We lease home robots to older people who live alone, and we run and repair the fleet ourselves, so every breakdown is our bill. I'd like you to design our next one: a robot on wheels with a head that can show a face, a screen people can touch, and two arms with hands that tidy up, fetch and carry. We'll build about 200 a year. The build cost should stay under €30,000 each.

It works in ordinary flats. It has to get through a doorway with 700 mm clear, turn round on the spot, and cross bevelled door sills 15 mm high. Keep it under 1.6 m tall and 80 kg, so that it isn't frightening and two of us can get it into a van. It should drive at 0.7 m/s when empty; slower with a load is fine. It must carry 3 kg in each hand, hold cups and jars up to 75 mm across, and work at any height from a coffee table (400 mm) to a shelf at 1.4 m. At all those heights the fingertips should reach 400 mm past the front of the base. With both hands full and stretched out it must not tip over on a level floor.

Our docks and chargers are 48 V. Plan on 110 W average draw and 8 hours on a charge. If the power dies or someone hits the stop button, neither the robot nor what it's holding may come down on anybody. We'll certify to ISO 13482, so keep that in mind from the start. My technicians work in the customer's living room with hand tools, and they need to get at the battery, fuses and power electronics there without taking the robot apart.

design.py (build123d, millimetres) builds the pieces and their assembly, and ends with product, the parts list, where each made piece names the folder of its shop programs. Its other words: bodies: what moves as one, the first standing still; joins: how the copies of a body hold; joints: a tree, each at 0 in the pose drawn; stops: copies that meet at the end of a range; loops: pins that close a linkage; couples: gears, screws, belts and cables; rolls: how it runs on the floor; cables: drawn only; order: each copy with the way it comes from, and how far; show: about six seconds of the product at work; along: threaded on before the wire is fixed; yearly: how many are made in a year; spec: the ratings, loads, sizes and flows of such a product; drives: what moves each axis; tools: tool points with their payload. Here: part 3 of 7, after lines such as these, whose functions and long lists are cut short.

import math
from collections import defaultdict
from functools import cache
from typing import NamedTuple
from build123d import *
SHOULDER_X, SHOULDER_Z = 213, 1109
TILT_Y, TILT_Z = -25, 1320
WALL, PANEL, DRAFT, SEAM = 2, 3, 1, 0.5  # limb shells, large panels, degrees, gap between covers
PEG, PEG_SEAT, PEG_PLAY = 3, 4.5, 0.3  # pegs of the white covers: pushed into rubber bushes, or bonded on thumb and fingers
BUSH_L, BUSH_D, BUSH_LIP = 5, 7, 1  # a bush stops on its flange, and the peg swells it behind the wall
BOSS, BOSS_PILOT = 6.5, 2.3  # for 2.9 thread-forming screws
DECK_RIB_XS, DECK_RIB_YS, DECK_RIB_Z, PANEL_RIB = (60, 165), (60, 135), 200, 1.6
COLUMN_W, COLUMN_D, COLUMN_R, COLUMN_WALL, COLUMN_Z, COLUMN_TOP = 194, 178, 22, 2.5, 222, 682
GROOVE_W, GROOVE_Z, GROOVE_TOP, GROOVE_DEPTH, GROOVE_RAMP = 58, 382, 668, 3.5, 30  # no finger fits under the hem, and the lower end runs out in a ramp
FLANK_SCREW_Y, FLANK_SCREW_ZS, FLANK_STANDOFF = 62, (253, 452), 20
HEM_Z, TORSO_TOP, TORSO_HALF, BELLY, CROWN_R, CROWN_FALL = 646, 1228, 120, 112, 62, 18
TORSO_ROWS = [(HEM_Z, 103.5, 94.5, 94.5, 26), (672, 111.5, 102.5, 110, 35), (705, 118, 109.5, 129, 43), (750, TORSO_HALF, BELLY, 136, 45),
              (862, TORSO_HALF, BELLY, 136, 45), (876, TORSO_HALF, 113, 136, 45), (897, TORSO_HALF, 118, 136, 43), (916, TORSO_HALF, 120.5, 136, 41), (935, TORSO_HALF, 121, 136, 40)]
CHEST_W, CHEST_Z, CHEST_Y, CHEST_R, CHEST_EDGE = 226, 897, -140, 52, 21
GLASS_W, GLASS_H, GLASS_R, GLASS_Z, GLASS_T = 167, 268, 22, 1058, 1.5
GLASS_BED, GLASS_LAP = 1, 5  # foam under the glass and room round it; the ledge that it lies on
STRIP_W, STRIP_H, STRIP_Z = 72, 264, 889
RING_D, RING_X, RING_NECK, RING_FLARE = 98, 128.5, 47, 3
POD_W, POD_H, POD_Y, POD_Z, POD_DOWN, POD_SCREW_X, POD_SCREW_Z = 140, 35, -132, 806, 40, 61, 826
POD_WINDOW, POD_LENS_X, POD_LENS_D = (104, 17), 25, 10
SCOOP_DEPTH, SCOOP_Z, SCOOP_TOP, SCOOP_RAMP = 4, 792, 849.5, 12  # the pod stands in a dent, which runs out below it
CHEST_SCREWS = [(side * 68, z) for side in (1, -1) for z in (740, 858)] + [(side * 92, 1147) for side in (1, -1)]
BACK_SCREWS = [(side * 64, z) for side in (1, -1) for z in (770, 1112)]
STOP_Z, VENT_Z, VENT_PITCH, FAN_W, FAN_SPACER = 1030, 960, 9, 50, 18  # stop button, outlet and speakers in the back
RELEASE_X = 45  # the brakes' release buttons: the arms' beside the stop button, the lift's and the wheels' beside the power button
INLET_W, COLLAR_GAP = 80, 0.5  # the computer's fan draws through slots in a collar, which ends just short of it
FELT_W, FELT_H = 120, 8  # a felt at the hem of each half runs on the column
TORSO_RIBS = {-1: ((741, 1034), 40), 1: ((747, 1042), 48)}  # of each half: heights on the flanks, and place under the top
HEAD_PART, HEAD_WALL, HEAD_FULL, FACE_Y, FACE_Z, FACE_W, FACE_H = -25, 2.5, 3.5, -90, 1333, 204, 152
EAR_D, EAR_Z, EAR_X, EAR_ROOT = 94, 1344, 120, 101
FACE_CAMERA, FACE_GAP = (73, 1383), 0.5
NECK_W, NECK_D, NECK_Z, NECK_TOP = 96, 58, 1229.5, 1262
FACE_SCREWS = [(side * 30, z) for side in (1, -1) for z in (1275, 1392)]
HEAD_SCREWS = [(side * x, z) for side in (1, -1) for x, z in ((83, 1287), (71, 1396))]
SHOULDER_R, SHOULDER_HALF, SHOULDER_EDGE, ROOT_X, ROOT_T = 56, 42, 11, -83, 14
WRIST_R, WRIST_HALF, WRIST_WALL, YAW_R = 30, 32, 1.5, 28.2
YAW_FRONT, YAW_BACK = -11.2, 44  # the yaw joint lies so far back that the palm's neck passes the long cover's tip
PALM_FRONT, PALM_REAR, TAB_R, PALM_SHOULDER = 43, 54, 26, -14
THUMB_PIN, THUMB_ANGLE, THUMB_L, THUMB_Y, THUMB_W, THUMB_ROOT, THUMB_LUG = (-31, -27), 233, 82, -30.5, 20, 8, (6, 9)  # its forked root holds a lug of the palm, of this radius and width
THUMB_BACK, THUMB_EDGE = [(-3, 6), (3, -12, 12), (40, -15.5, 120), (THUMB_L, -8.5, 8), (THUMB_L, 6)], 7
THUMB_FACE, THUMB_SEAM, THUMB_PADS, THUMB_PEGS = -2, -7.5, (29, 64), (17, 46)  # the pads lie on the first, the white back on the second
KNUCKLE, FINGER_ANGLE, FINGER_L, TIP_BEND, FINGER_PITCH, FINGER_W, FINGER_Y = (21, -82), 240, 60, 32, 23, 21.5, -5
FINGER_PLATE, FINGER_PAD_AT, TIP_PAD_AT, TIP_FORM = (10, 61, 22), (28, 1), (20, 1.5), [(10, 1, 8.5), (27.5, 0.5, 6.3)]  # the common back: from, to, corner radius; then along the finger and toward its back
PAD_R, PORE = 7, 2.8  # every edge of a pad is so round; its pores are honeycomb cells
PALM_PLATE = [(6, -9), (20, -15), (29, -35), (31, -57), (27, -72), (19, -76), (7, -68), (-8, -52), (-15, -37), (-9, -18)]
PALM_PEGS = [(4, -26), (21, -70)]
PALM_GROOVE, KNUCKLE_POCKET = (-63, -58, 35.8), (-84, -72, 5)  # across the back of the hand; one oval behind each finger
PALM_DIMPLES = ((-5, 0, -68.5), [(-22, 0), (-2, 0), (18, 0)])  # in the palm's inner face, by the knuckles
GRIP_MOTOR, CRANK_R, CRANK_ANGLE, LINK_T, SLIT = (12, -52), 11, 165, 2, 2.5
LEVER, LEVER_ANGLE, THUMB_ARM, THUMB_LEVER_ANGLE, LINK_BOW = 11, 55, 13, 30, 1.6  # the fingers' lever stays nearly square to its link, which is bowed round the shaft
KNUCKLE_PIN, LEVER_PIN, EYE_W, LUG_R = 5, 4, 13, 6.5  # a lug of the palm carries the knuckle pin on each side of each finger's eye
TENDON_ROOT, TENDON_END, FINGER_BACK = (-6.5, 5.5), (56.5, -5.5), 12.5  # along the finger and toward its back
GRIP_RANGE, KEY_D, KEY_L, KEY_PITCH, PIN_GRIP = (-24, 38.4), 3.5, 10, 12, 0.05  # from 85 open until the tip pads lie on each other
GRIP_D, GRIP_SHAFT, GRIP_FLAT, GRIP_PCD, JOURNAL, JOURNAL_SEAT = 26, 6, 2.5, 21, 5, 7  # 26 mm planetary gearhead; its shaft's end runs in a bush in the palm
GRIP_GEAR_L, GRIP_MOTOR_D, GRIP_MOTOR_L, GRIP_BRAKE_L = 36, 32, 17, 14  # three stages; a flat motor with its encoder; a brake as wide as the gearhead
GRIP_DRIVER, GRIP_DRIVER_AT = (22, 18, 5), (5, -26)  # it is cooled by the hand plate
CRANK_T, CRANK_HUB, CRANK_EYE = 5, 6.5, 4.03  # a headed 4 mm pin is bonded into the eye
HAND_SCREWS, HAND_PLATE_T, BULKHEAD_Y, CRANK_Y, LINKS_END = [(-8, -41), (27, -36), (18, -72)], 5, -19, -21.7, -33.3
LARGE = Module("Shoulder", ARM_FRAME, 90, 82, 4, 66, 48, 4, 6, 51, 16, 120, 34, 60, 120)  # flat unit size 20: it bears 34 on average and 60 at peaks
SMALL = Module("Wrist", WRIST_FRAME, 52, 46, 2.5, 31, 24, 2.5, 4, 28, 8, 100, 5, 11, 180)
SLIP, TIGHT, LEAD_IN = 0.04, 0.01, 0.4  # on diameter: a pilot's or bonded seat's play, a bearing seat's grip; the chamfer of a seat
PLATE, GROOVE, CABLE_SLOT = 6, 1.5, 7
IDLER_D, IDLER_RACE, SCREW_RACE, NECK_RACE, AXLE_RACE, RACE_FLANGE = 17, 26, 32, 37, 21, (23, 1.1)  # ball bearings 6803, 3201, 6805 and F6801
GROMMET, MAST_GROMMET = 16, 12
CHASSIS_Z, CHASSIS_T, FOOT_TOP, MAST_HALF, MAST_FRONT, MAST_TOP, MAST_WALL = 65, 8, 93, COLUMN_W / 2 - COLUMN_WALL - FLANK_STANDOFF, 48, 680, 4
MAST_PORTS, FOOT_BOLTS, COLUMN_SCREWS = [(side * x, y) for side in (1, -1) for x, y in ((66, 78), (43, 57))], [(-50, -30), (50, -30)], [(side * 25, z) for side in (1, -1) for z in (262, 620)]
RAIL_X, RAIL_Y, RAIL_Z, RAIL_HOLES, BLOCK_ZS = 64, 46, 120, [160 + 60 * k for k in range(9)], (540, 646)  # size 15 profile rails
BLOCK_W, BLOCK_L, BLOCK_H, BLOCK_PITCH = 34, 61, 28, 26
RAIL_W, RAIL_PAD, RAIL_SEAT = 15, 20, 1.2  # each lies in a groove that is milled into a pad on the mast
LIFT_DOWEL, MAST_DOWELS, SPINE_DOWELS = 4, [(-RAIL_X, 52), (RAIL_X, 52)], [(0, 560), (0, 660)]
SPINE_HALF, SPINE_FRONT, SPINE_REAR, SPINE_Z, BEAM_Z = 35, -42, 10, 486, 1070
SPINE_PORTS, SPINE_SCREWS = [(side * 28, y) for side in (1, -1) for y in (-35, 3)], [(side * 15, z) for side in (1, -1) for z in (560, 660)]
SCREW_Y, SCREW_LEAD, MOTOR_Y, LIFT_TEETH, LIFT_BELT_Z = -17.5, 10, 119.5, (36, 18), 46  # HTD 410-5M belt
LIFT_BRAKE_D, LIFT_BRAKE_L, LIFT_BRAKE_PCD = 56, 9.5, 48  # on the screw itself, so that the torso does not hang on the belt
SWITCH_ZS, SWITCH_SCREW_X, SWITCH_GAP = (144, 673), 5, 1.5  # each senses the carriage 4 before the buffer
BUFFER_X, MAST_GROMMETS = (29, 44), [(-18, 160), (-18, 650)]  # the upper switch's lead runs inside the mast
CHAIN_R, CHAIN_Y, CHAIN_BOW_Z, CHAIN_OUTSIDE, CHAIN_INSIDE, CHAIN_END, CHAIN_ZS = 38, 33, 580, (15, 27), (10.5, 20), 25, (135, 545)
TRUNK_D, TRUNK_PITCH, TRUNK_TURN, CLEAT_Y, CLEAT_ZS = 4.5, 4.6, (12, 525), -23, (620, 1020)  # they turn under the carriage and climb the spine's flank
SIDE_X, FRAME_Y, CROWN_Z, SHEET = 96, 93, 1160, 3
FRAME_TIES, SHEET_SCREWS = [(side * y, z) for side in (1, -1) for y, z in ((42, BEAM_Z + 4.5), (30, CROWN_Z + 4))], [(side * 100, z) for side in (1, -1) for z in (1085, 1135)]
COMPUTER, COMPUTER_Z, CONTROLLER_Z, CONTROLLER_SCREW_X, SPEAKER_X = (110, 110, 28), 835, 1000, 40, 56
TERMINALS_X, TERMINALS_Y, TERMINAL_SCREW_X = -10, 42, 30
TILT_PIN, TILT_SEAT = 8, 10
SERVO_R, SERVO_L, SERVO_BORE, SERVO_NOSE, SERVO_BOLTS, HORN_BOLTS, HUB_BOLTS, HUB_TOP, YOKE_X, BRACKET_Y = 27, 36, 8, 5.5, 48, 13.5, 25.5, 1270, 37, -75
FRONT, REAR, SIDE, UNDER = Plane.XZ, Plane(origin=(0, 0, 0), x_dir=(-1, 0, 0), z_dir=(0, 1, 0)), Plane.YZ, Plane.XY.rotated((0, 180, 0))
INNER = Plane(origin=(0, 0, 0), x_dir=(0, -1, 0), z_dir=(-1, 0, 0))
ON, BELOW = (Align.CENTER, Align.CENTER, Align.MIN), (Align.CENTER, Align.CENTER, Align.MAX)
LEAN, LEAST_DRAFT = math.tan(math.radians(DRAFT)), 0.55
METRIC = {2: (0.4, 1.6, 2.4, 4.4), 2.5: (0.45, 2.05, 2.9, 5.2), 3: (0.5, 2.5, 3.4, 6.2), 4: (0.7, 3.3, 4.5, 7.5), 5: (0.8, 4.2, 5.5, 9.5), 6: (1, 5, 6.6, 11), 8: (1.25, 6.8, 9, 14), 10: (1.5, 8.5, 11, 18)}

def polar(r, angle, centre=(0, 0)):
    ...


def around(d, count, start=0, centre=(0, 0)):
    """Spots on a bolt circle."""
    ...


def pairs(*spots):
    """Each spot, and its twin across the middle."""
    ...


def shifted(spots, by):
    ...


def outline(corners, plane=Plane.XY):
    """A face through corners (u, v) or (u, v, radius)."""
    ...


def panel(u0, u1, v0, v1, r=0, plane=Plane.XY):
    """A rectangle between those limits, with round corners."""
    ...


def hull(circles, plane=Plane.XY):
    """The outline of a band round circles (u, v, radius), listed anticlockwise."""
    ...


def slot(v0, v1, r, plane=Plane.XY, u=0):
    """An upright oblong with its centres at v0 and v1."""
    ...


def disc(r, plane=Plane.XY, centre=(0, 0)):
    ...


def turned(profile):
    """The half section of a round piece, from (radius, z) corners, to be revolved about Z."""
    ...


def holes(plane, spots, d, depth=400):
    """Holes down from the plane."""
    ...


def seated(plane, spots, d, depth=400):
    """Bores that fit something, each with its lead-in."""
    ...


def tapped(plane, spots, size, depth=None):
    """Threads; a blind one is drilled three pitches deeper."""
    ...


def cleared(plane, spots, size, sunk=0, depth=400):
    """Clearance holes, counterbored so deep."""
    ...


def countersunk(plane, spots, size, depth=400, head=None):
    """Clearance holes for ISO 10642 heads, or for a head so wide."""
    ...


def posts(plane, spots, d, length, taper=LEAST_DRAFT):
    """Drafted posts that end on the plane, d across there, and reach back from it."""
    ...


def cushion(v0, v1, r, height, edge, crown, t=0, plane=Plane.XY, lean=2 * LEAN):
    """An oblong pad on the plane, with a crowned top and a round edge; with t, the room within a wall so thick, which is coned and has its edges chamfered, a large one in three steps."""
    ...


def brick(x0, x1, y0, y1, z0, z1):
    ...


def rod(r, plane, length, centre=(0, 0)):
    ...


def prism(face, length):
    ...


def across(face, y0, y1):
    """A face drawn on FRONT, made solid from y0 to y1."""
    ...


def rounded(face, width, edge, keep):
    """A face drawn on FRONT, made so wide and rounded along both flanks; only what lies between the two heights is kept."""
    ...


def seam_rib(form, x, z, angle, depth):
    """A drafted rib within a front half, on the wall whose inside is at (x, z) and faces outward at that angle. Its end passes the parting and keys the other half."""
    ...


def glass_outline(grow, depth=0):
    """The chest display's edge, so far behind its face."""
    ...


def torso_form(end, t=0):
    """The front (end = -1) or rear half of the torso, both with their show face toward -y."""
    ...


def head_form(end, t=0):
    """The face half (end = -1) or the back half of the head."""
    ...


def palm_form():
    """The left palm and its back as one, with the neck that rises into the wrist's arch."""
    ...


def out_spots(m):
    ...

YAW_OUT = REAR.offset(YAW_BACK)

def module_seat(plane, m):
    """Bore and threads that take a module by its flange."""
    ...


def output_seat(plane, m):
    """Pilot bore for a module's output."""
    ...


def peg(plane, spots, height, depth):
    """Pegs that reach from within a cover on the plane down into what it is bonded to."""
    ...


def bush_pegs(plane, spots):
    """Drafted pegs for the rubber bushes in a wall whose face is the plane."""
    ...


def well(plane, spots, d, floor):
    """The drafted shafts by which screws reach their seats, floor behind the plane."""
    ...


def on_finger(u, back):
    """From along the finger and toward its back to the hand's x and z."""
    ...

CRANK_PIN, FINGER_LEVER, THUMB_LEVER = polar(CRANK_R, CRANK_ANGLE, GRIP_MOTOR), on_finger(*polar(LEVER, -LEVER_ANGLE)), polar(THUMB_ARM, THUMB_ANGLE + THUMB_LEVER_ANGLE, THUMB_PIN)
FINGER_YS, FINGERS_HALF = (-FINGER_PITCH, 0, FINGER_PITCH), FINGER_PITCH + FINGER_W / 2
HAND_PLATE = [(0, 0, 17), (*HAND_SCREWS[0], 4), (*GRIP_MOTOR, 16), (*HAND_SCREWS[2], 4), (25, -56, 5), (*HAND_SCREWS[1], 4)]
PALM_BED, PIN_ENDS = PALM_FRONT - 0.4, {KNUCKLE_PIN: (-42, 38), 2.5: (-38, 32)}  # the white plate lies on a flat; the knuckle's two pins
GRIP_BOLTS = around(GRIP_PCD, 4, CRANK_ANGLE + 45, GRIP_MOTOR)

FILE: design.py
def make_palm(side):
    knuckle_room = hull([(*KNUCKLE, 6), (15, -72, 4.8), (3, -72.5, 5.3), (0, -92, 5), (25, -100, 4)], FRONT) + disc(6, FRONT, KNUCKLE)
    face, lug, (eye_r, eye_w) = FRONT.offset(PALM_BED), hull([(*KNUCKLE, LUG_R), (22, -68, LUG_R), (15, -68, LUG_R)], FRONT), THUMB_LUG
    with BuildPart() as palm:
        add(palm_form() & brick(-99, 99, -99, YAW_BACK, -99, 99))
        # the rooms of linkage, motor, knuckles and thumb
        add(across(hull([(-18.5, -41.5, 7), (8, -72, 6), (*GRIP_MOTOR, 14), (22, -33, 8), (13, -20, 6), (-2, -20, 6)], FRONT), LINKS_END, BULKHEAD_Y), mode=Mode.SUBTRACT)
        add(across(hull([(-16, -34, 4), (-15, -47, 4), (2, -64, 4), (28, -66, 4), (31, -42, 4), (29, -26, 2)], FRONT) - disc(YAW_R + 4, FRONT), BULKHEAD_Y + 3, YAW_BACK - 16), mode=Mode.SUBTRACT)
        add(across(disc(GRIP_MOTOR_D / 2 + 0.4, FRONT, GRIP_MOTOR), BULKHEAD_Y + 3, YAW_BACK), mode=Mode.SUBTRACT)
        add(across(knuckle_room - lug, FINGER_Y - FINGERS_HALF - 0.3, FINGER_Y + FINGERS_HALF + 0.3), mode=Mode.SUBTRACT)
        add([across(knuckle_room, FINGER_Y + y - EYE_W / 2 - 0.3, FINGER_Y + y + EYE_W / 2 + 0.3) for y in FINGER_YS], mode=Mode.SUBTRACT)
        add(across(hull([(*THUMB_PIN, THUMB_ROOT + 0.6), (-50, -45, 8), (-28, -58, 6), (-21, -40, 5)], FRONT), THUMB_Y - THUMB_W / 2 - 0.3, THUMB_Y + THUMB_W / 2 + 0.3), mode=Mode.SUBTRACT)
        add(across(hull([(*THUMB_PIN, eye_r), (-16, -24, eye_r)], FRONT), THUMB_Y - eye_w / 2, THUMB_Y + eye_w / 2))
        # the back of the hand, and the inner face
        add([across(panel(20, 45, -100, KNUCKLE_POCKET[1], 0, FRONT), FINGER_Y + y - SLIT / 2, FINGER_Y + y + SLIT / 2) for y in FINGER_YS], mode=Mode.SUBTRACT)
        add([prism(slot(*KNUCKLE_POCKET, SIDE.offset(32), FINGER_Y + y), 9) for y in FINGER_YS], mode=Mode.SUBTRACT)
        extrude(panel(FINGER_Y - FINGER_PITCH, FINGER_Y + FINGERS_HALF, *PALM_GROOVE[:2], 1, SIDE.offset(PALM_GROOVE[2])), 9, mode=Mode.SUBTRACT)
        holes(Plane(PALM_DIMPLES[0], (0, 1, 0), (-1, 0, -1)).offset(4), PALM_DIMPLES[1], 5, 4.5)
        # the front wall carries the bush of the motor's shaft, and lets the driver and the crank pin through
        holes(face, [GRIP_MOTOR], JOURNAL_SEAT, PALM_BED + LINKS_END)
        holes(face, GRIP_BOLTS, METRIC[2.5][3], PALM_BED + LINKS_END)
        holes(face, [CRANK_PIN], 6.6, PALM_BED + LINKS_END)
        holes(FRONT.offset(-BULKHEAD_Y), [GRIP_MOTOR], 8, 4)
        cleared(FRONT.offset(-BULKHEAD_Y), GRIP_BOLTS, 2.5, depth=4)
        for (d, (front, rear)), spot in zip(PIN_ENDS.items(), (KNUCKLE, on_finger(*TENDON_ROOT))):
            add([across(disc(r, FRONT, spot), *span) for r, span in (((d - PIN_GRIP) / 2, (front, rear)), (d / 2 + 0.75, (-60, front)), (d / 2 + 0.75, (rear, 60)))], mode=Mode.SUBTRACT)
        holes(FRONT.offset(50), [THUMB_PIN], 4.25, 30)
        holes(face, PALM_PEGS, PEG_SEAT, BUSH_LIP + BUSH_L)
        holes(face, PALM_PEGS, BUSH_D + 0.4, BUSH_LIP)
        holes(YAW_OUT, [(-x, z) for x, z in HAND_SCREWS], BOSS_PILOT, 13)
        if side < 0:
            mirror(palm.part, Plane.YZ, mode=Mode.REPLACE)
    return palm.part


def driver_outline(grow):
    (x, z), (w, h, _) = GRIP_DRIVER_AT, GRIP_DRIVER
    return panel(x - w / 2 - grow, x + w / 2 + grow, z - h / 2 - grow, z + h / 2 + grow, 2 + grow, FRONT)


def make_palm_back(side):
    """Closes the palm behind the hand plate."""
    with BuildPart() as back:
        add(palm_form() & brick(-99, 99, YAW_BACK + 0.2, 99, -99, 99))
        add(across(hull([(x, z, r + 0.4) for x, z, r in HAND_PLATE], FRONT), 0, YAW_BACK + HAND_PLATE_T), mode=Mode.SUBTRACT)
        add(across(hull([(0, 0, 4), (*GRIP_MOTOR, GRIP_D / 2 + 0.5)], FRONT) + driver_outline(0.5), 0, PALM_REAR - 1.7), mode=Mode.SUBTRACT)
        cleared(REAR.offset(PALM_REAR + 1), [(-x, z) for x, z in HAND_SCREWS], 3, 4)
        if side < 0:
            mirror(back.part, Plane.YZ, mode=Mode.REPLACE)
    return back.part


def make_hand_plate(side):
    """Milled; it joins the yaw output to the palm."""
    rear = YAW_OUT.offset(HAND_PLATE_T)
    with BuildPart() as plate:
        add(across(hull(HAND_PLATE, FRONT), YAW_BACK, YAW_BACK + HAND_PLATE_T))
        output_seat(YAW_OUT, SMALL)
        cleared(rear, out_spots(SMALL), 2.5, 2.5)
        holes(rear, [(-GRIP_MOTOR[0], GRIP_MOTOR[1])], GRIP_D + 0.6)
        add(across(hull([(0, 0, 2.5), (*GRIP_MOTOR, 2.5)], FRONT) + driver_outline(0.5), YAW_BACK + HAND_PLATE_T / 2, 60), mode=Mode.SUBTRACT)
        cleared(rear, [(-x, z) for x, z in HAND_SCREWS], 3)
        if side < 0:
            mirror(plate.part, Plane.YZ, mode=Mode.REPLACE)
    return plate.part


def make_palm_cover(side):
    """The egg-shaped plate."""
    with BuildPart() as cover:
        with BuildSketch(FRONT.offset(PALM_BED)):
            with BuildLine():
                Spline(*PALM_PLATE, periodic=True)
            make_face()
        extrude(amount=3)
        fillet(cover.faces().sort_by(Axis.Y)[0].edges(), 2.4)
        bush_pegs(FRONT.offset(PALM_BED - BUSH_LIP), PALM_PEGS)
        if side < 0:
            mirror(cover.part, Plane.YZ, mode=Mode.REPLACE)
    return cover.part


def pad_keys(u, base, way, y=0):
    """The two round keys by which a pad snaps into its finger."""
    keys = [disc(KEY_D / 2, FRONT, (at, base + way * KEY_D / 2)) + panel(at - 1.2, at + 1.2, *sorted((base - way * 0.5, base + way)), 0, FRONT) for at in (u - KEY_PITCH / 2, u + KEY_PITCH / 2)]
    return [across(key, y - KEY_L / 2, y + KEY_L / 2) for key in keys]

def finger_plate(z, inset=0):
    start, end, r = FINGER_PLATE
    return panel(start + inset, end - inset, inset - FINGERS_HALF, FINGERS_HALF - inset, r - inset, Plane.XY.offset(z))


def make_fingers():
    """The three first phalanges on their common back: x along them, z toward their back."""
    with BuildPart() as bone:
        extrude(outline([(0, FINGER_PAD_AT[1]), (FINGER_L + 4, FINGER_PAD_AT[1]), (FINGER_L + 4, 4), (58, FINGER_BACK, 8), (14, FINGER_BACK, 10), (0, 4)], FRONT), FINGER_W / 2, both=True)
        fillet(bone.edges().filter_by(lambda e: abs(e.center().Y) > 1 and e.center().Z > 5), 2.5)
    lever = polar(LEVER, -LEVER_ANGLE)
    with BuildPart() as fingers:
        add([Pos(0, y) * bone.part for y in FINGER_YS])
        add([across(disc(5.5, FRONT, (u, 0)), y - FINGER_W / 2, y + FINGER_W / 2) for y in FINGER_YS for u in (0, FINGER_L)])
        add([across(disc(LUG_R + 0.6, FRONT), *sorted((y + side * EYE_W / 2, y + side * FINGER_PITCH / 2))) for y in FINGER_YS for side in (1, -1)], mode=Mode.SUBTRACT)
        add([across(hull([(0, 0, 5.4), (*lever, 4.2)], FRONT), y - EYE_W / 2, y + EYE_W / 2) for y in FINGER_YS[::2]])
        add([across(panel(-10, 70, -20, 20, 0, FRONT), y - SLIT / 2, y + SLIT / 2) for y in FINGER_YS], mode=Mode.SUBTRACT)
        add([across(panel(50, 70, -20, 20, 0, FRONT), y - 6.3, y + 6.3) for y in FINGER_YS], mode=Mode.SUBTRACT)
        extrude(finger_plate(FINGER_BACK - 0.2, 0.5), 2)
        add([across(panel(0, 38, 0, 20, 0, FRONT), y - SLIT / 2, y + SLIT / 2) for y in FINGER_YS], mode=Mode.SUBTRACT)
        add([key for y in FINGER_YS for key in pad_keys(*FINGER_PAD_AT, 1, y)], mode=Mode.SUBTRACT)
        holes(FRONT.offset(50), [(0, 0)], KNUCKLE_PIN + 0.25)
        holes(FRONT.offset(50), [(FINGER_L, 0)], 3 - PIN_GRIP)
        holes(FRONT.offset(50), [lever], LEVER_PIN - PIN_GRIP)
        holes(Plane.XY.offset(FINGER_BACK + 1.8), [(35, y / 2) for y in FINGER_YS[::2]], PEG, 1.8)
    return fingers.part


def make_finger_cover():
    with BuildPart() as cover:
        extrude(finger_plate(FINGER_BACK + 1.8, 1), 3)
        fillet(cover.faces().sort_by(Axis.Z)[-1].edges(), 2.4)
        peg(Plane.XY.offset(FINGER_BACK + 1.8), [(35, y / 2) for y in FINGER_YS[::2]], 3, 1.8)
    return cover.part


TIP_PIN = polar(math.hypot(TENDON_END[0] - FINGER_L, TENDON_END[1]), math.degrees(math.atan2(TENDON_END[1], TENDON_END[0] - FINGER_L)) + TIP_BEND)


def make_fingertip():
    with BuildPart() as tip:
        add(rounded(hull(TIP_FORM, FRONT), FINGER_W - 0.5, 6, (TIP_PAD_AT[1], 20)))
        add(across(disc(6, FRONT) + panel(-9, 5, 0, 12, 0, FRONT), -20, 20), mode=Mode.SUBTRACT)
        add(across(hull([(0, 2.2, 7), (*TIP_PIN, 2.8), (7, 4.8, 3.2)], FRONT) - panel(5.2, 20, -9, TIP_PAD_AT[1], 0, FRONT), -6, 6))
        add(across(panel(-12, 3, -12, 12, 0, FRONT), -SLIT / 2, SLIT / 2), mode=Mode.SUBTRACT)
        add(pad_keys(*TIP_PAD_AT, 1), mode=Mode.SUBTRACT)
        holes(FRONT.offset(50), [(0, 0)], 3.25)
        holes(FRONT.offset(50), [TIP_PIN], 2.5 - PIN_GRIP)
    return tip.part


def thumb_form(low, high):
    """The bowed, tapering back of the thumb between two heights."""
    return rounded(outline(THUMB_BACK, FRONT), THUMB_W, THUMB_EDGE, (-20, 0)) & brick(-99, 99, -50, 50, low, high)


def make_thumb():
    """x along it, z toward its pads."""
    lever, (eye_r, eye_w) = polar(THUMB_ARM, THUMB_LEVER_ANGLE), THUMB_LUG
    with BuildPart() as thumb:
        add(across(disc(THUMB_ROOT, FRONT), -THUMB_W / 2, THUMB_W / 2))
        chamfer(thumb.edges().filter_by(GeomType.CIRCLE), 1)
        add([thumb_form(THUMB_SEAM, THUMB_FACE), across(hull([(0, 0, 6), (*lever, 3.5)], FRONT), -7, 7)])
        add(across(hull([(0, 0, eye_r + 0.4), (*polar(14, 95), eye_r + 0.4), (*polar(14, 165), eye_r + 0.4)], FRONT), -eye_w / 2 - 0.3, eye_w / 2 + 0.3), mode=Mode.SUBTRACT)
        add(across(disc(4.2, FRONT, lever) + panel(-12, lever[0], lever[1] - 3.5, 20, 0, FRONT), -SLIT / 2, SLIT / 2), mode=Mode.SUBTRACT)
        add([key for u in THUMB_PADS for key in pad_keys(u, THUMB_FACE, -1)], mode=Mode.SUBTRACT)
        holes(FRONT.offset(50), [(0, 0)], 4 - PIN_GRIP)
        holes(FRONT.offset(50), [lever], 3 - PIN_GRIP)
        holes(UNDER.offset(-THUMB_SEAM), [(-u, 0) for u in THUMB_PEGS], PEG, 3)
    return thumb.part


def make_thumb_cover():
    with BuildPart() as cover:
        add(thumb_form(-20, THUMB_SEAM))
        add(across(disc(THUMB_ROOT + 0.3, FRONT), -20, 20), mode=Mode.SUBTRACT)
        peg(UNDER.offset(-THUMB_SEAM), [(-u, 0) for u in THUMB_PEGS], 3, 2.8)
    return cover.part


def pad(nose, length, slope, width, pores):
    """A cushion of pressed silicone on two keys about the origin; its pores let it give. nose: the centre of its outer end, from which it thickens at the slope."""
    with BuildPart() as rubber:
        with Locations(Location((nose[0], 0, nose[1]), (0, -slope, 0)) * Pos(-length / 2, 0, -PAD_R)):
            Box(length + 2 * PAD_R, width, 4 * PAD_R, align=ON)
        fillet(rubber.edges(), PAD_R)
        split(bisect_by=Plane.XY, keep=Keep.BOTTOM)
        add(pad_keys(0, 0, 1))
        if pores:
            with BuildSketch(FRONT), Locations(pores):
                RegularPolygon(PORE / 2, 6)
            extrude(amount=width, both=True, mode=Mode.SUBTRACT)
    return rubber.part


def make_finger_pad():
    return pad((13.2, -3.6), 25, 4.5, FINGER_W - 0.5, [(-9, -3), (-5.5, -7), (-2, -3), (2, -6.5), (7, -3), (11.5, -5.5)])


def make_thumb_pad():
    return pad((10, -3.5), 18, 0, THUMB_W - 0.5, [(-6, -5), (-1.5, -2.8), (3, -5.5), (8, -3.5)])


def make_tip_pad():
    """On the thumb, its round end lands on the fingertip's pad."""
    return pad((8, -1.8), 15, 7, THUMB_W - 0.5, [])


def make_link(points, width, eyes):
    """Laser-cut from hard-rolled stainless strip, with reamed eyes at its ends. At the gearmotor's peak no link sees more than half its yield strength."""
    radii = [(width + eyes[0] - eyes[1]) / 2] + [width / 2] * (len(points) - 1)
    circles = [(*point, r) for point, r in zip(points, radii)]
    with BuildPart() as link:
        for a, b in zip(circles, circles[1:]):
            extrude(hull([a, b]), LINK_T)
        for point, eye in zip((points[0], points[-1]), eyes):
            holes(Plane.XY.offset(LINK_T), [point], eye + 0.05)
    return link.part


def make_finger_link():
    knee = [0.65 * a + 0.35 * b for a, b in zip(CRANK_PIN, FINGER_LEVER)]
    return make_link([CRANK_PIN, (knee[0] - LINK_BOW, knee[1]), FINGER_LEVER], 7.2, (4, LEVER_PIN))


def make_thumb_link():
    return make_link([CRANK_PIN, THUMB_LEVER], 6.5, (4, 3))


def make_tip_link():
    return make_link([TENDON_ROOT, (-1, 9.2), (20, 9.7), (48, 8.6), TENDON_END], 5.4, (2.5, 2.5))


def shaft_profile(play=0):
    """The gearmotor's shaft, with its two flats."""
    return disc((GRIP_SHAFT + play) / 2) & panel(-GRIP_SHAFT, GRIP_SHAFT, -GRIP_FLAT - play / 2, GRIP_FLAT + play / 2)


def make_crank():
    """Steel; its broached hole slides onto the gearmotor's shaft, and a set screw keeps it there."""
    with BuildPart() as crank:
        extrude(hull([(0, 0, CRANK_HUB), (CRANK_R, 0, 4.2)]) - shaft_profile(SLIP / 2), CRANK_T)
        holes(Plane.XY.offset(CRANK_T), [(CRANK_R, 0)], CRANK_EYE)
        holes(REAR.offset(CRANK_HUB + 1), [(0, CRANK_T / 2)], 2.5, CRANK_HUB)
    return crank.part


# ---------------------------------------------------------------- lift and torso frame
DECK_PLATE, MAST_REAR, SHOULDER_CASE = CHASSIS_Z + CHASSIS_T, COLUMN_D / 2 - COLUMN_WALL, Plane((SHOULDER_X + ROOT_X, 0, SHOULDER_Z), (0, 1, 0), (1, 0, 0))
BLOCK_HOLES = [(x + u, z + v) for x in (-RAIL_X, RAIL_X) for z in BLOCK_ZS for u in (-BLOCK_PITCH / 2, BLOCK_PITCH / 2) for v in (-BLOCK_PITCH / 2, BLOCK_PITCH / 2)]
NUT_HOLES = [polar(19, angle) for angle in (0, 45, 135, 180, 225, 315)]  # DIN 69051 flange
RETAINER_SCREWS = pairs((17, SCREW_Y - 17), (17, SCREW_Y + 17))
LIFT_BRAKE_SCREWS, FLANK_SCREWS = around(LIFT_BRAKE_PCD, 3, 90, (0, SCREW_Y)), [(FLANK_SCREW_Y, z) for z in FLANK_SCREW_ZS]
NUT_BOLTS, SWITCH_SCREWS = [(x, y + SCREW_Y) for x, y in NUT_HOLES], pairs(*((SWITCH_SCREW_X, z) for z in SWITCH_ZS))
CHAIN_SCREWS = [[(x, z + rise) for rise in (5, CHAIN_END - 5)] for x, z in zip((CHAIN_R - 13, -CHAIN_R - 2), CHAIN_ZS)]  # of the end on the mast, and of that on the carriage


def mast_section():
    """An extruded box with pads for the rails, lands for the column's screws and four screw ports."""
    front, flank, rear, ((x0, y0), (x1, y1)) = MAST_FRONT + MAST_WALL, MAST_HALF - MAST_WALL, MAST_REAR - 3, MAST_PORTS[1::-1]
    half = [(x0 - 7, front, 2), (x0 - 7, y0 + 7, 6), (x0 + 7, y0 + 7, 6), (x0 + 7, front + 3.5, 1), (flank, front + 3.5, 2), (flank, y1 - 7, 2), (x1 - 7, y1 - 7, 6), (x1 - 7, rear, 2),
            (32, rear, 0), (30, rear - 1.5, 0), (20, rear - 1.5, 0), (18, rear, 0)]
    void = outline(half + [(-x, y, r) for x, y, r in half[::-1]])
    pads = [panel(x - RAIL_PAD / 2, x + RAIL_PAD / 2, RAIL_Y - RAIL_SEAT, MAST_FRONT + 2) for x in (-RAIL_X, RAIL_X)]
    return panel(-MAST_HALF, MAST_HALF, MAST_FRONT, MAST_REAR, 0.4) + pads - void - [disc(METRIC[8][1] / 2, centre=port) for port in MAST_PORTS]


def flanks(x):
    """The two planes so far from the middle, each with the spots of the screws in the column's flank."""
    return [(SIDE.offset(x), FLANK_SCREWS), (INNER.offset(x), [(-y, z) for y, z in FLANK_SCREWS])]


def make_mast():
    with BuildPart() as mast:
        extrude(Pos(0, 0, FOOT_TOP) * mast_section(), MAST_TOP - FOOT_TOP, dir=(0, 0, 1))
        add([brick(x - (RAIL_W + SLIP) / 2, x + (RAIL_W + SLIP) / 2, 0, RAIL_Y, 0, MAST_TOP) for x in (-RAIL_X, RAIL_X)], mode=Mode.SUBTRACT)
        holes(UNDER.offset(-FOOT_TOP), MAST_PORTS, 8, 24)
        holes(UNDER.offset(-FOOT_TOP), MAST_DOWELS, LIFT_DOWEL, 9)
        for plane, spots in flanks(MAST_HALF):
            holes(plane, spots, 3, 6)
        holes(Plane.XY.offset(MAST_TOP), MAST_PORTS[1::2], 8, 18)
        holes(FRONT.offset(-RAIL_Y), pairs(*((RAIL_X, z) for z in RAIL_HOLES)), 4, 11)
        holes(FRONT.offset(-MAST_FRONT), SWITCH_SCREWS + CHAIN_SCREWS[0], 3, 6)
        holes(REAR.offset(MAST_REAR), COLUMN_SCREWS, 3, 6)
        holes(FRONT.offset(-MAST_FRONT), MAST_GROMMETS, MAST_GROMMET, 6)
    return mast.part


def make_mast_foot():
    """Spreads the mast's load into the chassis and holds the ball screw's bearing."""
    top = Plane.XY.offset(FOOT_TOP)
    with BuildPart() as foot:
        extrude(outline([(-62, -42, 10), (62, -42, 10), (MAST_HALF + 3.5, MAST_FRONT, 10), (MAST_HALF + 3.5, MAST_REAR + 1, 4), (-MAST_HALF - 3.5, MAST_REAR + 1, 4), (-MAST_HALF - 3.5, MAST_FRONT, 10)], top), DECK_PLATE - FOOT_TOP)
        extrude(panel(-48, 48, 12, 40, 8, top), DECK_PLATE - FOOT_TOP, mode=Mode.SUBTRACT)
        seated(top, [(0, SCREW_Y)], SCREW_RACE - TIGHT, 16)  # double-row angular contact bearing 3201
        holes(top, [(0, SCREW_Y)], 27)
        cleared(top, MAST_PORTS, 8)
        tapped(top, FOOT_BOLTS, 8)
        holes(top, MAST_DOWELS, LIFT_DOWEL)
        tapped(top, RETAINER_SCREWS, 3, 7)
        tapped(UNDER.offset(-DECK_PLATE), LIFT_BRAKE_SCREWS, 3, 8)
    return foot.part


def make_bearing_retainer():
    """Keeps the ball screw's bearing down when the lift pulls."""
    top = Plane.XY.offset(FOOT_TOP + 2)
    with BuildPart() as retainer:
        extrude(panel(-23, 23, SCREW_Y - 23, SCREW_Y + 23, 5, top), -2)
        holes(top, [(0, SCREW_Y)], SCREW_RACE - 4)
        countersunk(top, RETAINER_SCREWS, 3)
    return retainer.part


def make_mast_cap():
    """The lift's upper stop."""
    top = Plane.XY.offset(MAST_TOP + PLATE)
    with BuildPart() as cap:
        extrude(outline([(-55, SPINE_REAR + 1, 5), (55, SPINE_REAR + 1, 5), (MAST_HALF, 60, 5), (MAST_HALF, MAST_REAR - 0.5, 3), (-MAST_HALF, MAST_REAR - 0.5, 3), (-MAST_HALF, 60, 5)], top), -PLATE)
        extrude(panel(-31, 31, 20, 72, 6, top), -PLATE, mode=Mode.SUBTRACT)
        countersunk(top, MAST_PORTS[1::2], 8)
    return cap.part


def spine_section():
    """An extruded tube with a thick back and a screw port in each corner."""
    half = [(22.5, SPINE_FRONT + 2.5, 1), (22.5, -29.5, 5), (SPINE_HALF - 3, -29.5, 1), (SPINE_HALF - 3, -2.5, 1), (22.5, -2.5, 4), (22.5, SPINE_REAR - 6, 1)]
    void = outline(half + [(-x, y, r) for x, y, r in half[::-1]])
    return panel(-SPINE_HALF, SPINE_HALF, SPINE_FRONT, SPINE_REAR, 3) - void - [disc(METRIC[6][1] / 2, centre=port) for port in SPINE_PORTS]


def make_spine():
    with BuildPart() as spine:
        extrude(Pos(0, 0, SPINE_Z) * spine_section(), BEAM_Z - SPINE_Z, dir=(0, 0, 1))
        holes(UNDER.offset(-SPINE_Z), SPINE_PORTS, 6, 18)
        holes(Plane.XY.offset(BEAM_Z), SPINE_PORTS, 6, 18)
        holes(REAR.offset(SPINE_REAR), SPINE_SCREWS, 6, 7)
        holes(REAR.offset(SPINE_REAR), SPINE_DOWELS, LIFT_DOWEL, 7)
        holes(INNER.offset(SPINE_HALF), [(-CLEAT_Y, z) for z in CLEAT_ZS], 3, 4)
    return spine.part


def make_nut_plate():
    """The one joint of the lift without dowels: it is tightened last, where the screw sets it."""
    under = UNDER.offset(10 - SPINE_Z)
    with BuildPart() as plate:
        extrude(panel(-SPINE_HALF - 1, SPINE_HALF + 1, SPINE_FRONT - 1, SPINE_REAR + 1, 5, under), -10)
        holes(under, [(0, SCREW_Y)], 20)
        cleared(under, SPINE_PORTS, 6, 6)
        tapped(under, NUT_BOLTS, 5)
    return plate.part


def make_carriage():
    back = REAR.offset(SPINE_REAR + 8)
    with BuildPart() as carriage:
        extrude(panel(-RAIL_X - 19, RAIL_X + 19, BLOCK_ZS[0] - 20, MAST_TOP - 3, 5, back), -8)
        for x0, x1 in ((-70, -42), (-30, 30), (42, 70)):
            extrude(panel(x0, x1, 576, 642 if x0 == -x1 else 622, 10, back), -8, mode=Mode.SUBTRACT)
        cleared(back, BLOCK_HOLES, 4)
        cleared(FRONT.offset(-SPINE_REAR), CHAIN_SCREWS[1], 3)
        countersunk(back, SPINE_SCREWS, 6)
        holes(back, SPINE_DOWELS, LIFT_DOWEL)
    return carriage.part


BEAM_SCREWS = shifted(pairs((TERMINAL_SCREW_X, 0)), (TERMINALS_X, TERMINALS_Y))


def make_shoulder_beam():
    top = Plane.XY.offset(BEAM_Z + 9)
    with BuildPart() as beam:
        extrude(panel(-SIDE_X, SIDE_X, -52, 54, 3, top), -9)
        for x0, x1, y0, y1 in ((-78, -42, -32, 32), (42, 78, -32, 32), (-14, 12, -34, 30)):
            extrude(panel(x0, x1, y0, y1, 8, top), -9, mode=Mode.SUBTRACT)
        cleared(top, SPINE_PORTS, 6)
        tapped(top, BEAM_SCREWS, 3)
        for edge in (SIDE, INNER):
            tapped(edge.offset(SIDE_X), [tie for tie in FRAME_TIES if tie[1] < SHOULDER_Z], 5, 14)
    return beam.part


def make_shoulder_wall():
    """Carries a pitch module, and the chest and back plates on its edges."""
    face = SIDE.offset(SIDE_X + 8)
    with BuildPart() as wall:
        extrude(outline([(y * side, z, 3) for side in (1, -1) for y, z in [(FRAME_Y, BEAM_Z - 4), (FRAME_Y, 1143), (40, CROWN_Z + 9)][::side]], face), -8)
        module_seat(SHOULDER_CASE, LARGE)
        for side in (1, -1):
            extrude(panel(side * 64 - 14, side * 64 + 14, 1084, 1134, 8, face), -8, mode=Mode.SUBTRACT)
        cleared(face, FRAME_TIES, 5)
        for edge, side in ((FRONT, 1), (REAR, -1)):
            tapped(edge.offset(FRAME_Y), [(side * x, z) for x, z in SHEET_SCREWS if x > 0], 4, 9)
    return wall.part


def make_neck_plate():
    """The pan servo hangs under it; its boss holds the neck's bearing, a 6805."""
    top = Plane.XY.offset(CROWN_Z + 8)
    with BuildPart() as plate:
        extrude(panel(-SIDE_X, SIDE_X, -37, 37, 3, top), -8)
        add(rod(21, top, SERVO_NOSE - 1))
        for side in (1, -1):
            extrude(panel(side * 56 - 22, side * 56 + 22, -22, 22, 8, top), -8, mode=Mode.SUBTRACT)
        seated(top.offset(SERVO_NOSE - 1), [(0, 0)], NECK_RACE - TIGHT, 7)
        holes(top, [(0, 0)], 34)
        cleared(top, around(SERVO_BOLTS, 4, 45), 3)
        for edge in (SIDE, INNER):
            tapped(edge.offset(SIDE_X), [tie for tie in FRAME_TIES if tie[1] > SHOULDER_Z], 5, 14)
    return plate.part


def hub_section():
    """Outside and bore from the top down."""
    low, r = CROWN_Z + SERVO_NOSE, (25 + TIGHT) / 2
    return [(15.2, HUB_TOP), (15.5, HUB_TOP - 0.3), (15.5, low + 9), (14, low + 9), (14, low + 7), (r, low + 7), (r, low + 0.5), (r - 0.3, low)], [(10, HUB_TOP), (10, low + 4), (SERVO_BORE / 2, low + 4), (SERVO_BORE / 2, low)]


def make_neck_hub():
    outside, bore = hub_section()
    with BuildPart() as hub:
        revolve(turned(outside + bore[::-1]), Axis.Z)
        cleared(Plane.XY.offset(HUB_TOP), around(HORN_BOLTS, 3), 3)
        tapped(Plane.XY.offset(HUB_TOP), around(HUB_BOLTS, 4, 45), 3, 9)
    return hub.part


def computer_spots():
    return pairs((48, COMPUTER_Z - 48), (48, COMPUTER_Z + 48))


def fan_spots():
    return pairs((20, VENT_Z - 20), (20, VENT_Z + 20))[::3]


def make_chest_plate(front):
    """Laser-cut. The front one carries the controller and the front shell, the rear one computer, fan, speakers and the back shell. No head stands on the faces that pass the column."""
    face, inside = FRONT.offset(FRAME_Y + SHEET), REAR.offset(-FRAME_Y)
    with BuildPart() as plate:
        extrude(outline([(x * side, z, 5) for side in (1, -1) for x, z in [(78, 728), (78, 1040), (SIDE_X + 9, 1070), (SIDE_X + 9, 1155)][::side]], face), -SHEET)
        cleared(face, SHEET_SCREWS, 4)
        for window in [(-45, 45, 1075, 1135), (-52, 52, 750, 930), (-30, 30, 965, 1035)] if front else [(-45, 45, 1075, 1135), (-38, 38, 750, 915), (-55, 55, 1000, 1050)]:
            extrude(panel(*window, 10, face), -SHEET, mode=Mode.SUBTRACT)
        if front:
            countersunk(inside, CHEST_SCREWS, 3, head=5.5)
            countersunk(inside, pairs((CONTROLLER_SCREW_X, CONTROLLER_Z)), 3)
        else:
            tapped(face, BACK_SCREWS + fan_spots(), 3)
            countersunk(inside, computer_spots() + pairs((SPEAKER_X, VENT_Z)), 3)
            holes(face, [(0, VENT_Z)], 44)
            holes(face, CHEST_SCREWS, 9)  # the driver's way to the front shell's screws
    return plate.part


def channel(half, reach, length, plane):
    """A bent U, its web on the plane and its arms along the normal, with an inside radius of one thickness."""
    outside = outline([(-half - SHEET, reach), (-half - SHEET, 0, 2 * SHEET), (half + SHEET, 0, 2 * SHEET), (half + SHEET, reach), (half, reach), (half, SHEET, SHEET), (-half, SHEET, SHEET), (-half, reach)], Plane.XZ.offset(-length / 2))
    return plane * prism(outside, length)


YOKE_Z, BRACKET_X, TILT_AXIS = HUB_TOP + 2.5, YOKE_X + SERVO_NOSE, (TILT_Y, TILT_Z)


def make_neck_yoke():
    with BuildPart() as yoke:
        add(channel(YOKE_X, 130, 200, Plane.XY.offset(YOKE_Z)))
        arm = outline([(-18, YOKE_Z - 1), (18, YOKE_Z - 1), (18, 1290, 20), (TILT_Y + 25, TILT_Z + 24, 9), (TILT_Y - 25, TILT_Z + 24, 9), (TILT_Y - 25, TILT_Z - 24, 9), (-18, 1286, 6)], SIDE.offset(-60))
        extrude(arm, 120, mode=Mode.INTERSECT)
        add(brick(-60, 0, -99, 99, TILT_Z + 8, 1400), mode=Mode.SUBTRACT)  # the idler's arm is short, and is bent first
        holes(Plane.XY.offset(YOKE_Z + SHEET), [(0, 0)], GROMMET, SHEET)
        cleared(Plane.XY.offset(YOKE_Z + SHEET), around(HUB_BOLTS, 4, 45), 3, depth=SHEET)
        holes(SIDE.offset(60), [TILT_AXIS], 27, 60)
        cleared(SIDE.offset(60), around(SERVO_BOLTS, 4, 45, TILT_AXIS), 3, depth=60)
        holes(SIDE, [TILT_AXIS], 5)  # reamed, to centre the pivot and leave its shoulder a seat
    return yoke.part


def make_head_bracket():
    web = FRONT.offset(-BRACKET_Y)
    with BuildPart() as bracket:
        add(channel(BRACKET_X, 80, 100, Plane((0, BRACKET_Y, TILT_Z), (1, 0, 0), (0, 1, 0))))
        extrude(outline([(BRACKET_Y - 1, TILT_Z - 18), (TILT_Y + 18, TILT_Z - 18, 18), (TILT_Y + 18, TILT_Z + 18, 18), (BRACKET_Y - 1, TILT_Z + 18)], SIDE.offset(-60)), 120, mode=Mode.INTERSECT)
        extrude(panel(-36, 36, FACE_SCREWS[0][1] - 6, FACE_SCREWS[1][1] + 6, 4, web), -SHEET)
        extrude(panel(-22, 22, 1284, 1350, 8, web), -SHEET, mode=Mode.SUBTRACT)
        cleared(web, FACE_SCREWS, 3, depth=SHEET)
        tapped(web, [(0, 1372)], 3)
        holes(SIDE.offset(60), [TILT_AXIS], 5, 60)
        cleared(SIDE.offset(60), around(HORN_BOLTS + 4, 3, 0, TILT_AXIS), 3, depth=60)
        holes(SIDE, [TILT_AXIS], TILT_SEAT)
    return bracket.part


# ---------------------------------------------------------------- torso and head shells
def strip_outline(x, grow=0, side=1):
    return slot(STRIP_Z - (STRIP_H - STRIP_W) / 2, STRIP_Z + (STRIP_H - STRIP_W) / 2, STRIP_W / 2 + grow, SIDE.offset(x))


def torso_notches():
    """Shoulder holes, flank windows and the neck's hole, which the parting halves."""
    return [rod(RING_NECK + 0.3, SIDE.offset(-140), 280, (0, SHOULDER_Z)), prism(strip_outline(-140), 280), rod(22.5, Plane.XY.offset(1200), 50)]


HEM_LAND = TORSO_ROWS[0][2] - PANEL


def torso_ribs(end):
    """The ribs that key a half to the other, and the land for its felt."""
    form, (heights, x) = torso_form(end, PANEL / 2), TORSO_RIBS[end]
    places = [(side * (TORSO_HALF - PANEL), z, 90 - 90 * side) for side in (1, -1) for z in heights] + [(side * x, TORSO_TOP - PANEL - 0.3, 90) for side in (1, -1)]
    land = Solid.make_loft([panel(-FELT_W / 2 - grow, FELT_W / 2 + grow, HEM_Z, HEM_Z + FELT_H + grow, 0, FRONT.offset(HEM_LAND + depth)).outer_wire() for depth, grow in ((0, 0), (10, 10 * LEAN))], True)
    return [solid for place in places for solid in seam_rib(form, *place, -CHEST_Y)] + [land & form]


def make_torso_front():
    belly, plate = FRONT.offset(BELLY - SCOOP_DEPTH), REAR.offset(-FRAME_Y - SHEET)
    with BuildPart() as shell:
        add(torso_form(-1))
        add([torso_form(-1, PANEL), *torso_notches()], mode=Mode.SUBTRACT)
        add(torso_ribs(-1))
        add([posts(plate, [(x, z)], BOSS, (BELLY - 1.5 if z < CHEST_Z else 138.3) - FRAME_Y - SHEET - 1.2 * (z < 760)) for x, z in CHEST_SCREWS])
        holes(plate, CHEST_SCREWS, BOSS_PILOT, 11)
        extrude(glass_outline(-GLASS_LAP), -8, mode=Mode.SUBTRACT)
        extrude(panel(-55, 55, 805, 835, 3, belly), -4, mode=Mode.SUBTRACT)
        cleared(belly, pairs((POD_SCREW_X, POD_SCREW_Z)), 3, depth=4)
    return shell.part


def make_display_gasket():
    """Double-sided foam tape."""
    with BuildPart() as gasket:
        extrude(glass_outline(0, GLASS_T) - glass_outline(-GLASS_LAP, GLASS_T), -GLASS_BED)
    return gasket.part


def back_wells(wider=0):
    return well(REAR.offset(-FRAME_Y - SHEET), BACK_SCREWS, 6.6 + wider, 2.5 - wider / 2)


def air_collar(width, z, face):
    """A drafted frame within the back, from the shell to just short of a fan's face."""
    mouth, depth = FRONT.offset(face + COLLAR_GAP), TORSO_ROWS[-1][3] - PANEL / 2 - face - COLLAR_GAP
    block = lambda half, lean: Solid.make_loft([panel(-r, r, z - r, z + r, 4, mouth.offset(y)).outer_wire() for y, r in ((0, half), (depth, half + lean * depth))], True)
    return block(width / 2, LEAN) - block(width / 2 - PANEL_RIB, -LEAN)


def make_torso_back():
    plate, back = REAR.offset(-FRAME_Y - SHEET), FRONT.offset(140)
    with BuildPart() as shell:
        add(torso_form(1))
        add([torso_form(1, PANEL), *torso_notches()], mode=Mode.SUBTRACT)
        add(torso_ribs(1))
        add([air_collar(INLET_W + 6, COMPUTER_Z, FRAME_Y + SHEET + COMPUTER[2]), air_collar(FAN_W + 2, VENT_Z, FRAME_Y + SHEET + FAN_SPACER + 15)])
        add(posts(plate, BACK_SCREWS, 11, 38.5))
        add(back_wells(), mode=Mode.SUBTRACT)
        cleared(plate, BACK_SCREWS, 3, depth=3)
        holes(back, [(0, STOP_Z)], 22.3, 10)  # 22 mm panel button
        holes(back, [(RELEASE_X, STOP_Z)], 19.3, 10)  # 19 mm panel button
        for x, middle, width, count in ((0, COMPUTER_Z, INLET_W, 9), (0, VENT_Z, FAN_W - 4, 5), (-SPEAKER_X, VENT_Z, 26, 5), (SPEAKER_X, VENT_Z, 26, 5)):
            for z in (middle + VENT_PITCH * (k - count // 2) for k in range(count)):
                extrude(hull([(x + side * (width / 2 - 2.5), z, 2.5) for side in (-1, 1)], back), -10, mode=Mode.SUBTRACT)
    return shell.part


def roof(half, t0, t1, lean, y=0):
    """A slab that follows a drafted flank, from t0 to t1 within it."""
    return prism(outline([(half - t - lean * abs(u), y + u) for t, way in ((t0, 1), (t1, -1)) for u in (-90 * way, 0, 90 * way)]), 1300)


def make_flank_strip():
    with BuildPart() as strip:
        add(prism(strip_outline(100, -0.3), 30) & roof(TORSO_HALF, 1, PANEL + 1, LEAN))
        add(prism(strip_outline(100, 4), 30) & roof(TORSO_HALF, PANEL + 0.1, PANEL + 1.6, LEAN))
        add(prism(strip_outline(100, -2.3), 30) & roof(TORSO_HALF, 2.8, 9, LEAN), mode=Mode.SUBTRACT)
    return strip.part


def make_shoulder_collar():
    """The yellow ring, which flares out onto the flank; the torso's halves trap it by its groove."""
    bore, r = LARGE.d / 2 + 0.3, RING_D / 2
    with BuildPart() as collar:
        revolve(turned([(bore, SIDE_X + 8), (RING_NECK, SIDE_X + 8), (RING_NECK, 113.5), (r, 113.5), (r, 115.7), (RING_NECK, 115.7), (RING_NECK, TORSO_HALF + 0.2), (r + RING_FLARE, TORSO_HALF + 0.2), (r + RING_FLARE, TORSO_HALF + 1.2),
                        (r - 0.5, 124, 5), (r - 1.9, RING_X - 0.5), (r - 2.5, RING_X), (bore, RING_X)]), Axis.Z)
    return collar.part

POD = Plane((0, POD_Y, POD_Z), (1, 0, 0), (0, -math.cos(math.radians(POD_DOWN)), -math.sin(math.radians(POD_DOWN))))


def pod_window(grow=0):
    return hull([(side * (POD_WINDOW[0] - POD_WINDOW[1]) / 2, 0, POD_WINDOW[1] / 2 + grow) for side in (-1, 1)], POD)


def make_camera_pod():
    with BuildPart() as pod:
        extrude(panel(-POD_W / 2, POD_W / 2, -POD_H / 2, POD_H / 2, 15, POD), -60)
        fillet(pod.faces().sort_by(Axis(POD.origin, POD.z_dir))[-1].edges(), 5)
        split(bisect_by=FRONT.offset(BELLY - SCOOP_DEPTH))
        extrude(pod_window(0.2), -5, mode=Mode.SUBTRACT)
        extrude(panel(-53.2, 53.2, -10.7, 10.7, 3, POD.offset(-2.5)), -60, mode=Mode.SUBTRACT)
        holes(REAR.offset(SCOOP_DEPTH - BELLY), pairs((POD_SCREW_X, POD_SCREW_Z)), BOSS_PILOT, 9)
    return pod.part


def make_neck():
    rows = [(NECK_Z, 0), (1243, 0), (1247, 2.5), (NECK_TOP, 2.5)]
    ring = lambda z, grow: panel(-NECK_W / 2 - grow, NECK_W / 2 + grow, -NECK_D / 2 + min(-grow, 2) * (grow < 0), NECK_D / 2 - min(-grow, 2) * (grow < 0), 20 + min(grow, 0), Plane.XY.offset(z)).outer_wire()
    with BuildPart() as neck:
        add(Solid.make_loft([ring(z, grow) for z, grow in rows], True))
        add(Solid.make_loft([ring(NECK_Z + 2.5, -2), ring(NECK_TOP, -2)], True), mode=Mode.SUBTRACT)
        add(rod(17.8, Plane.XY.offset(NECK_Z), YOKE_Z - NECK_Z))
        holes(UNDER.offset(-NECK_Z), [(0, 0)], 31.5, HUB_TOP - NECK_Z)
        holes(Plane.XY.offset(YOKE_Z), [(0, 0)], 16)
        cleared(Plane.XY.offset(YOKE_Z), around(HUB_BOLTS, 4, 45), 3)
    return neck.part


def head_notches(end):
    """The ears' holes, the opening in which the neck swings, and the microphones' slots."""
    neck = [panel(-half, half, 1240, 1230 + half, 8, FRONT.offset(y)).outer_wire() for half, y in ((53, 81 if end < 0 else -80), (55.5, 59 * end))]
    return [rod(EAR_D / 2 + 0.1, SIDE.offset(side * 110 - 20), 40, (HEAD_PART, EAR_Z)) for side in (1, -1)] + [Solid.make_loft(neck, True)] + [brick(x - 7, x + 7, HEAD_PART - 1.5, HEAD_PART + 1.5, 1415, 1440) for x in (-36, 0, 36)]


def face_wells(wider=0):
    """They core the long posts out from under the glass."""
    return well(REAR.offset(HEAD_PART), HEAD_SCREWS, 4.3 + wider, 12 - wider / 2)


def make_head_front():
    face, plate, joint = FRONT.offset(-FACE_Y), REAR.offset(BRACKET_Y), REAR.offset(HEAD_PART)
    with BuildPart() as shell:
        add(head_form(-1))
        add([head_form(-1, HEAD_WALL), *head_notches(-1)], mode=Mode.SUBTRACT)
        add([posts(plate, FACE_SCREWS, BOSS, 12), posts(joint, HEAD_SCREWS, BOSS + 1, 62)])
        add(face_wells(), mode=Mode.SUBTRACT)
        holes(plate, FACE_SCREWS, BOSS_PILOT, 11)
        holes(joint, HEAD_SCREWS, BOSS_PILOT, 10)
        extrude(panel(-76, 76, 1281, 1372, 2, face), -6, mode=Mode.SUBTRACT)
        holes(face, [FACE_CAMERA], 8.1, 6)
    return shell.part


def head_wells(wider=0):
    return well(FRONT.offset(-HEAD_PART), HEAD_SCREWS, 6.2 + wider, HEAD_WALL - wider / 2)


def make_head_back():
    joint = FRONT.offset(-HEAD_PART)
    with BuildPart() as shell:
        add(head_form(1))
        add([head_form(1, HEAD_WALL), *head_notches(1)], mode=Mode.SUBTRACT)
        add(posts(joint, HEAD_SCREWS, 10.2, 90) & head_form(1, HEAD_WALL / 2))
        add(head_wells(), mode=Mode.SUBTRACT)
        cleared(joint, HEAD_SCREWS, 3, depth=3)
    return shell.part


def make_ear():
    with BuildPart() as ear:
        add(cushion(0, 0, EAR_D / 2, EAR_X - EAR_ROOT, 4, 1.5, lean=0))
        add(cushion(0, 0, EAR_D / 2, EAR_X - EAR_ROOT, 4, 1.5, 1.6, lean=0), mode=Mode.SUBTRACT)
    return ear.part


# ---------------------------------------------------------------- column and base
def groove_outline(x, grow=0):
    return slot(GROOVE_Z + GROOVE_W / 2, GROOVE_TOP - GROOVE_W / 2, GROOVE_W / 2 + grow, SIDE.offset(x))


def column_section():
    outside, inside = (panel(t - COLUMN_W / 2, COLUMN_W / 2 - t, t - COLUMN_D / 2, COLUMN_D / 2 - t, COLUMN_R - t) for t in (0, COLUMN_WALL))
    return outside - inside


def make_column():
    """An aluminium extrusion with a slot milled in each flank."""
    with BuildPart() as column:
        extrude(Pos(0, 0, COLUMN_Z) * column_section(), COLUMN_TOP - COLUMN_Z, dir=(0, 0, 1))
        extrude(groove_outline(0), COLUMN_W, both=True, mode=Mode.SUBTRACT)
        for plane, spots in [(REAR.offset(COLUMN_D / 2), COLUMN_SCREWS), *flanks(COLUMN_W / 2)]:
            countersunk(plane, spots, 3, 5)
    return column.part


def groove_form(t=0):
    """The groove's hollow; with t, grown by a wall so thick."""
    floor, face = COLUMN_W / 2 - GROOVE_DEPTH - t, COLUMN_W / 2 - 0.2 - t
    section = outline([(face, GROOVE_Z - 9), (face, GROOVE_Z + 2), (floor, GROOVE_Z + GROOVE_RAMP), (floor, GROOVE_TOP + 9), (COLUMN_W, GROOVE_TOP + 9), (COLUMN_W, GROOVE_Z - 9)], FRONT.offset(-GROOVE_W))
    return prism(section, 2 * GROOVE_W)


def groove_slab(x0, x1, grow, narrower=0.1):
    """The groove's outline from x0, drafted toward x1."""
    return Solid.make_loft([groove_outline(x0, grow).outer_wire(), groove_outline(x1, grow - narrower).outer_wire()], True)


def make_groove():
    """The tray that is bonded behind a slot in the column. Its ramp stands in the slot."""
    inside, back = COLUMN_W / 2 - COLUMN_WALL, COLUMN_W / 2 - GROOVE_DEPTH - WALL
    with BuildPart() as tray:
        add(groove_slab(inside, back, 7))
        add([groove_slab(inside, back, -0.2) & groove_form()], mode=Mode.SUBTRACT)
        add(groove_slab(inside, COLUMN_W / 2, -0.2) - groove_form())
        add(groove_core(), mode=Mode.SUBTRACT)
    return tray.part


def groove_core():
    """It hollows the ramp from behind."""
    return groove_slab(COLUMN_W / 2 - GROOVE_DEPTH - WALL - 1, COLUMN_W / 2, -WALL, 0.2) - groove_form(WALL)
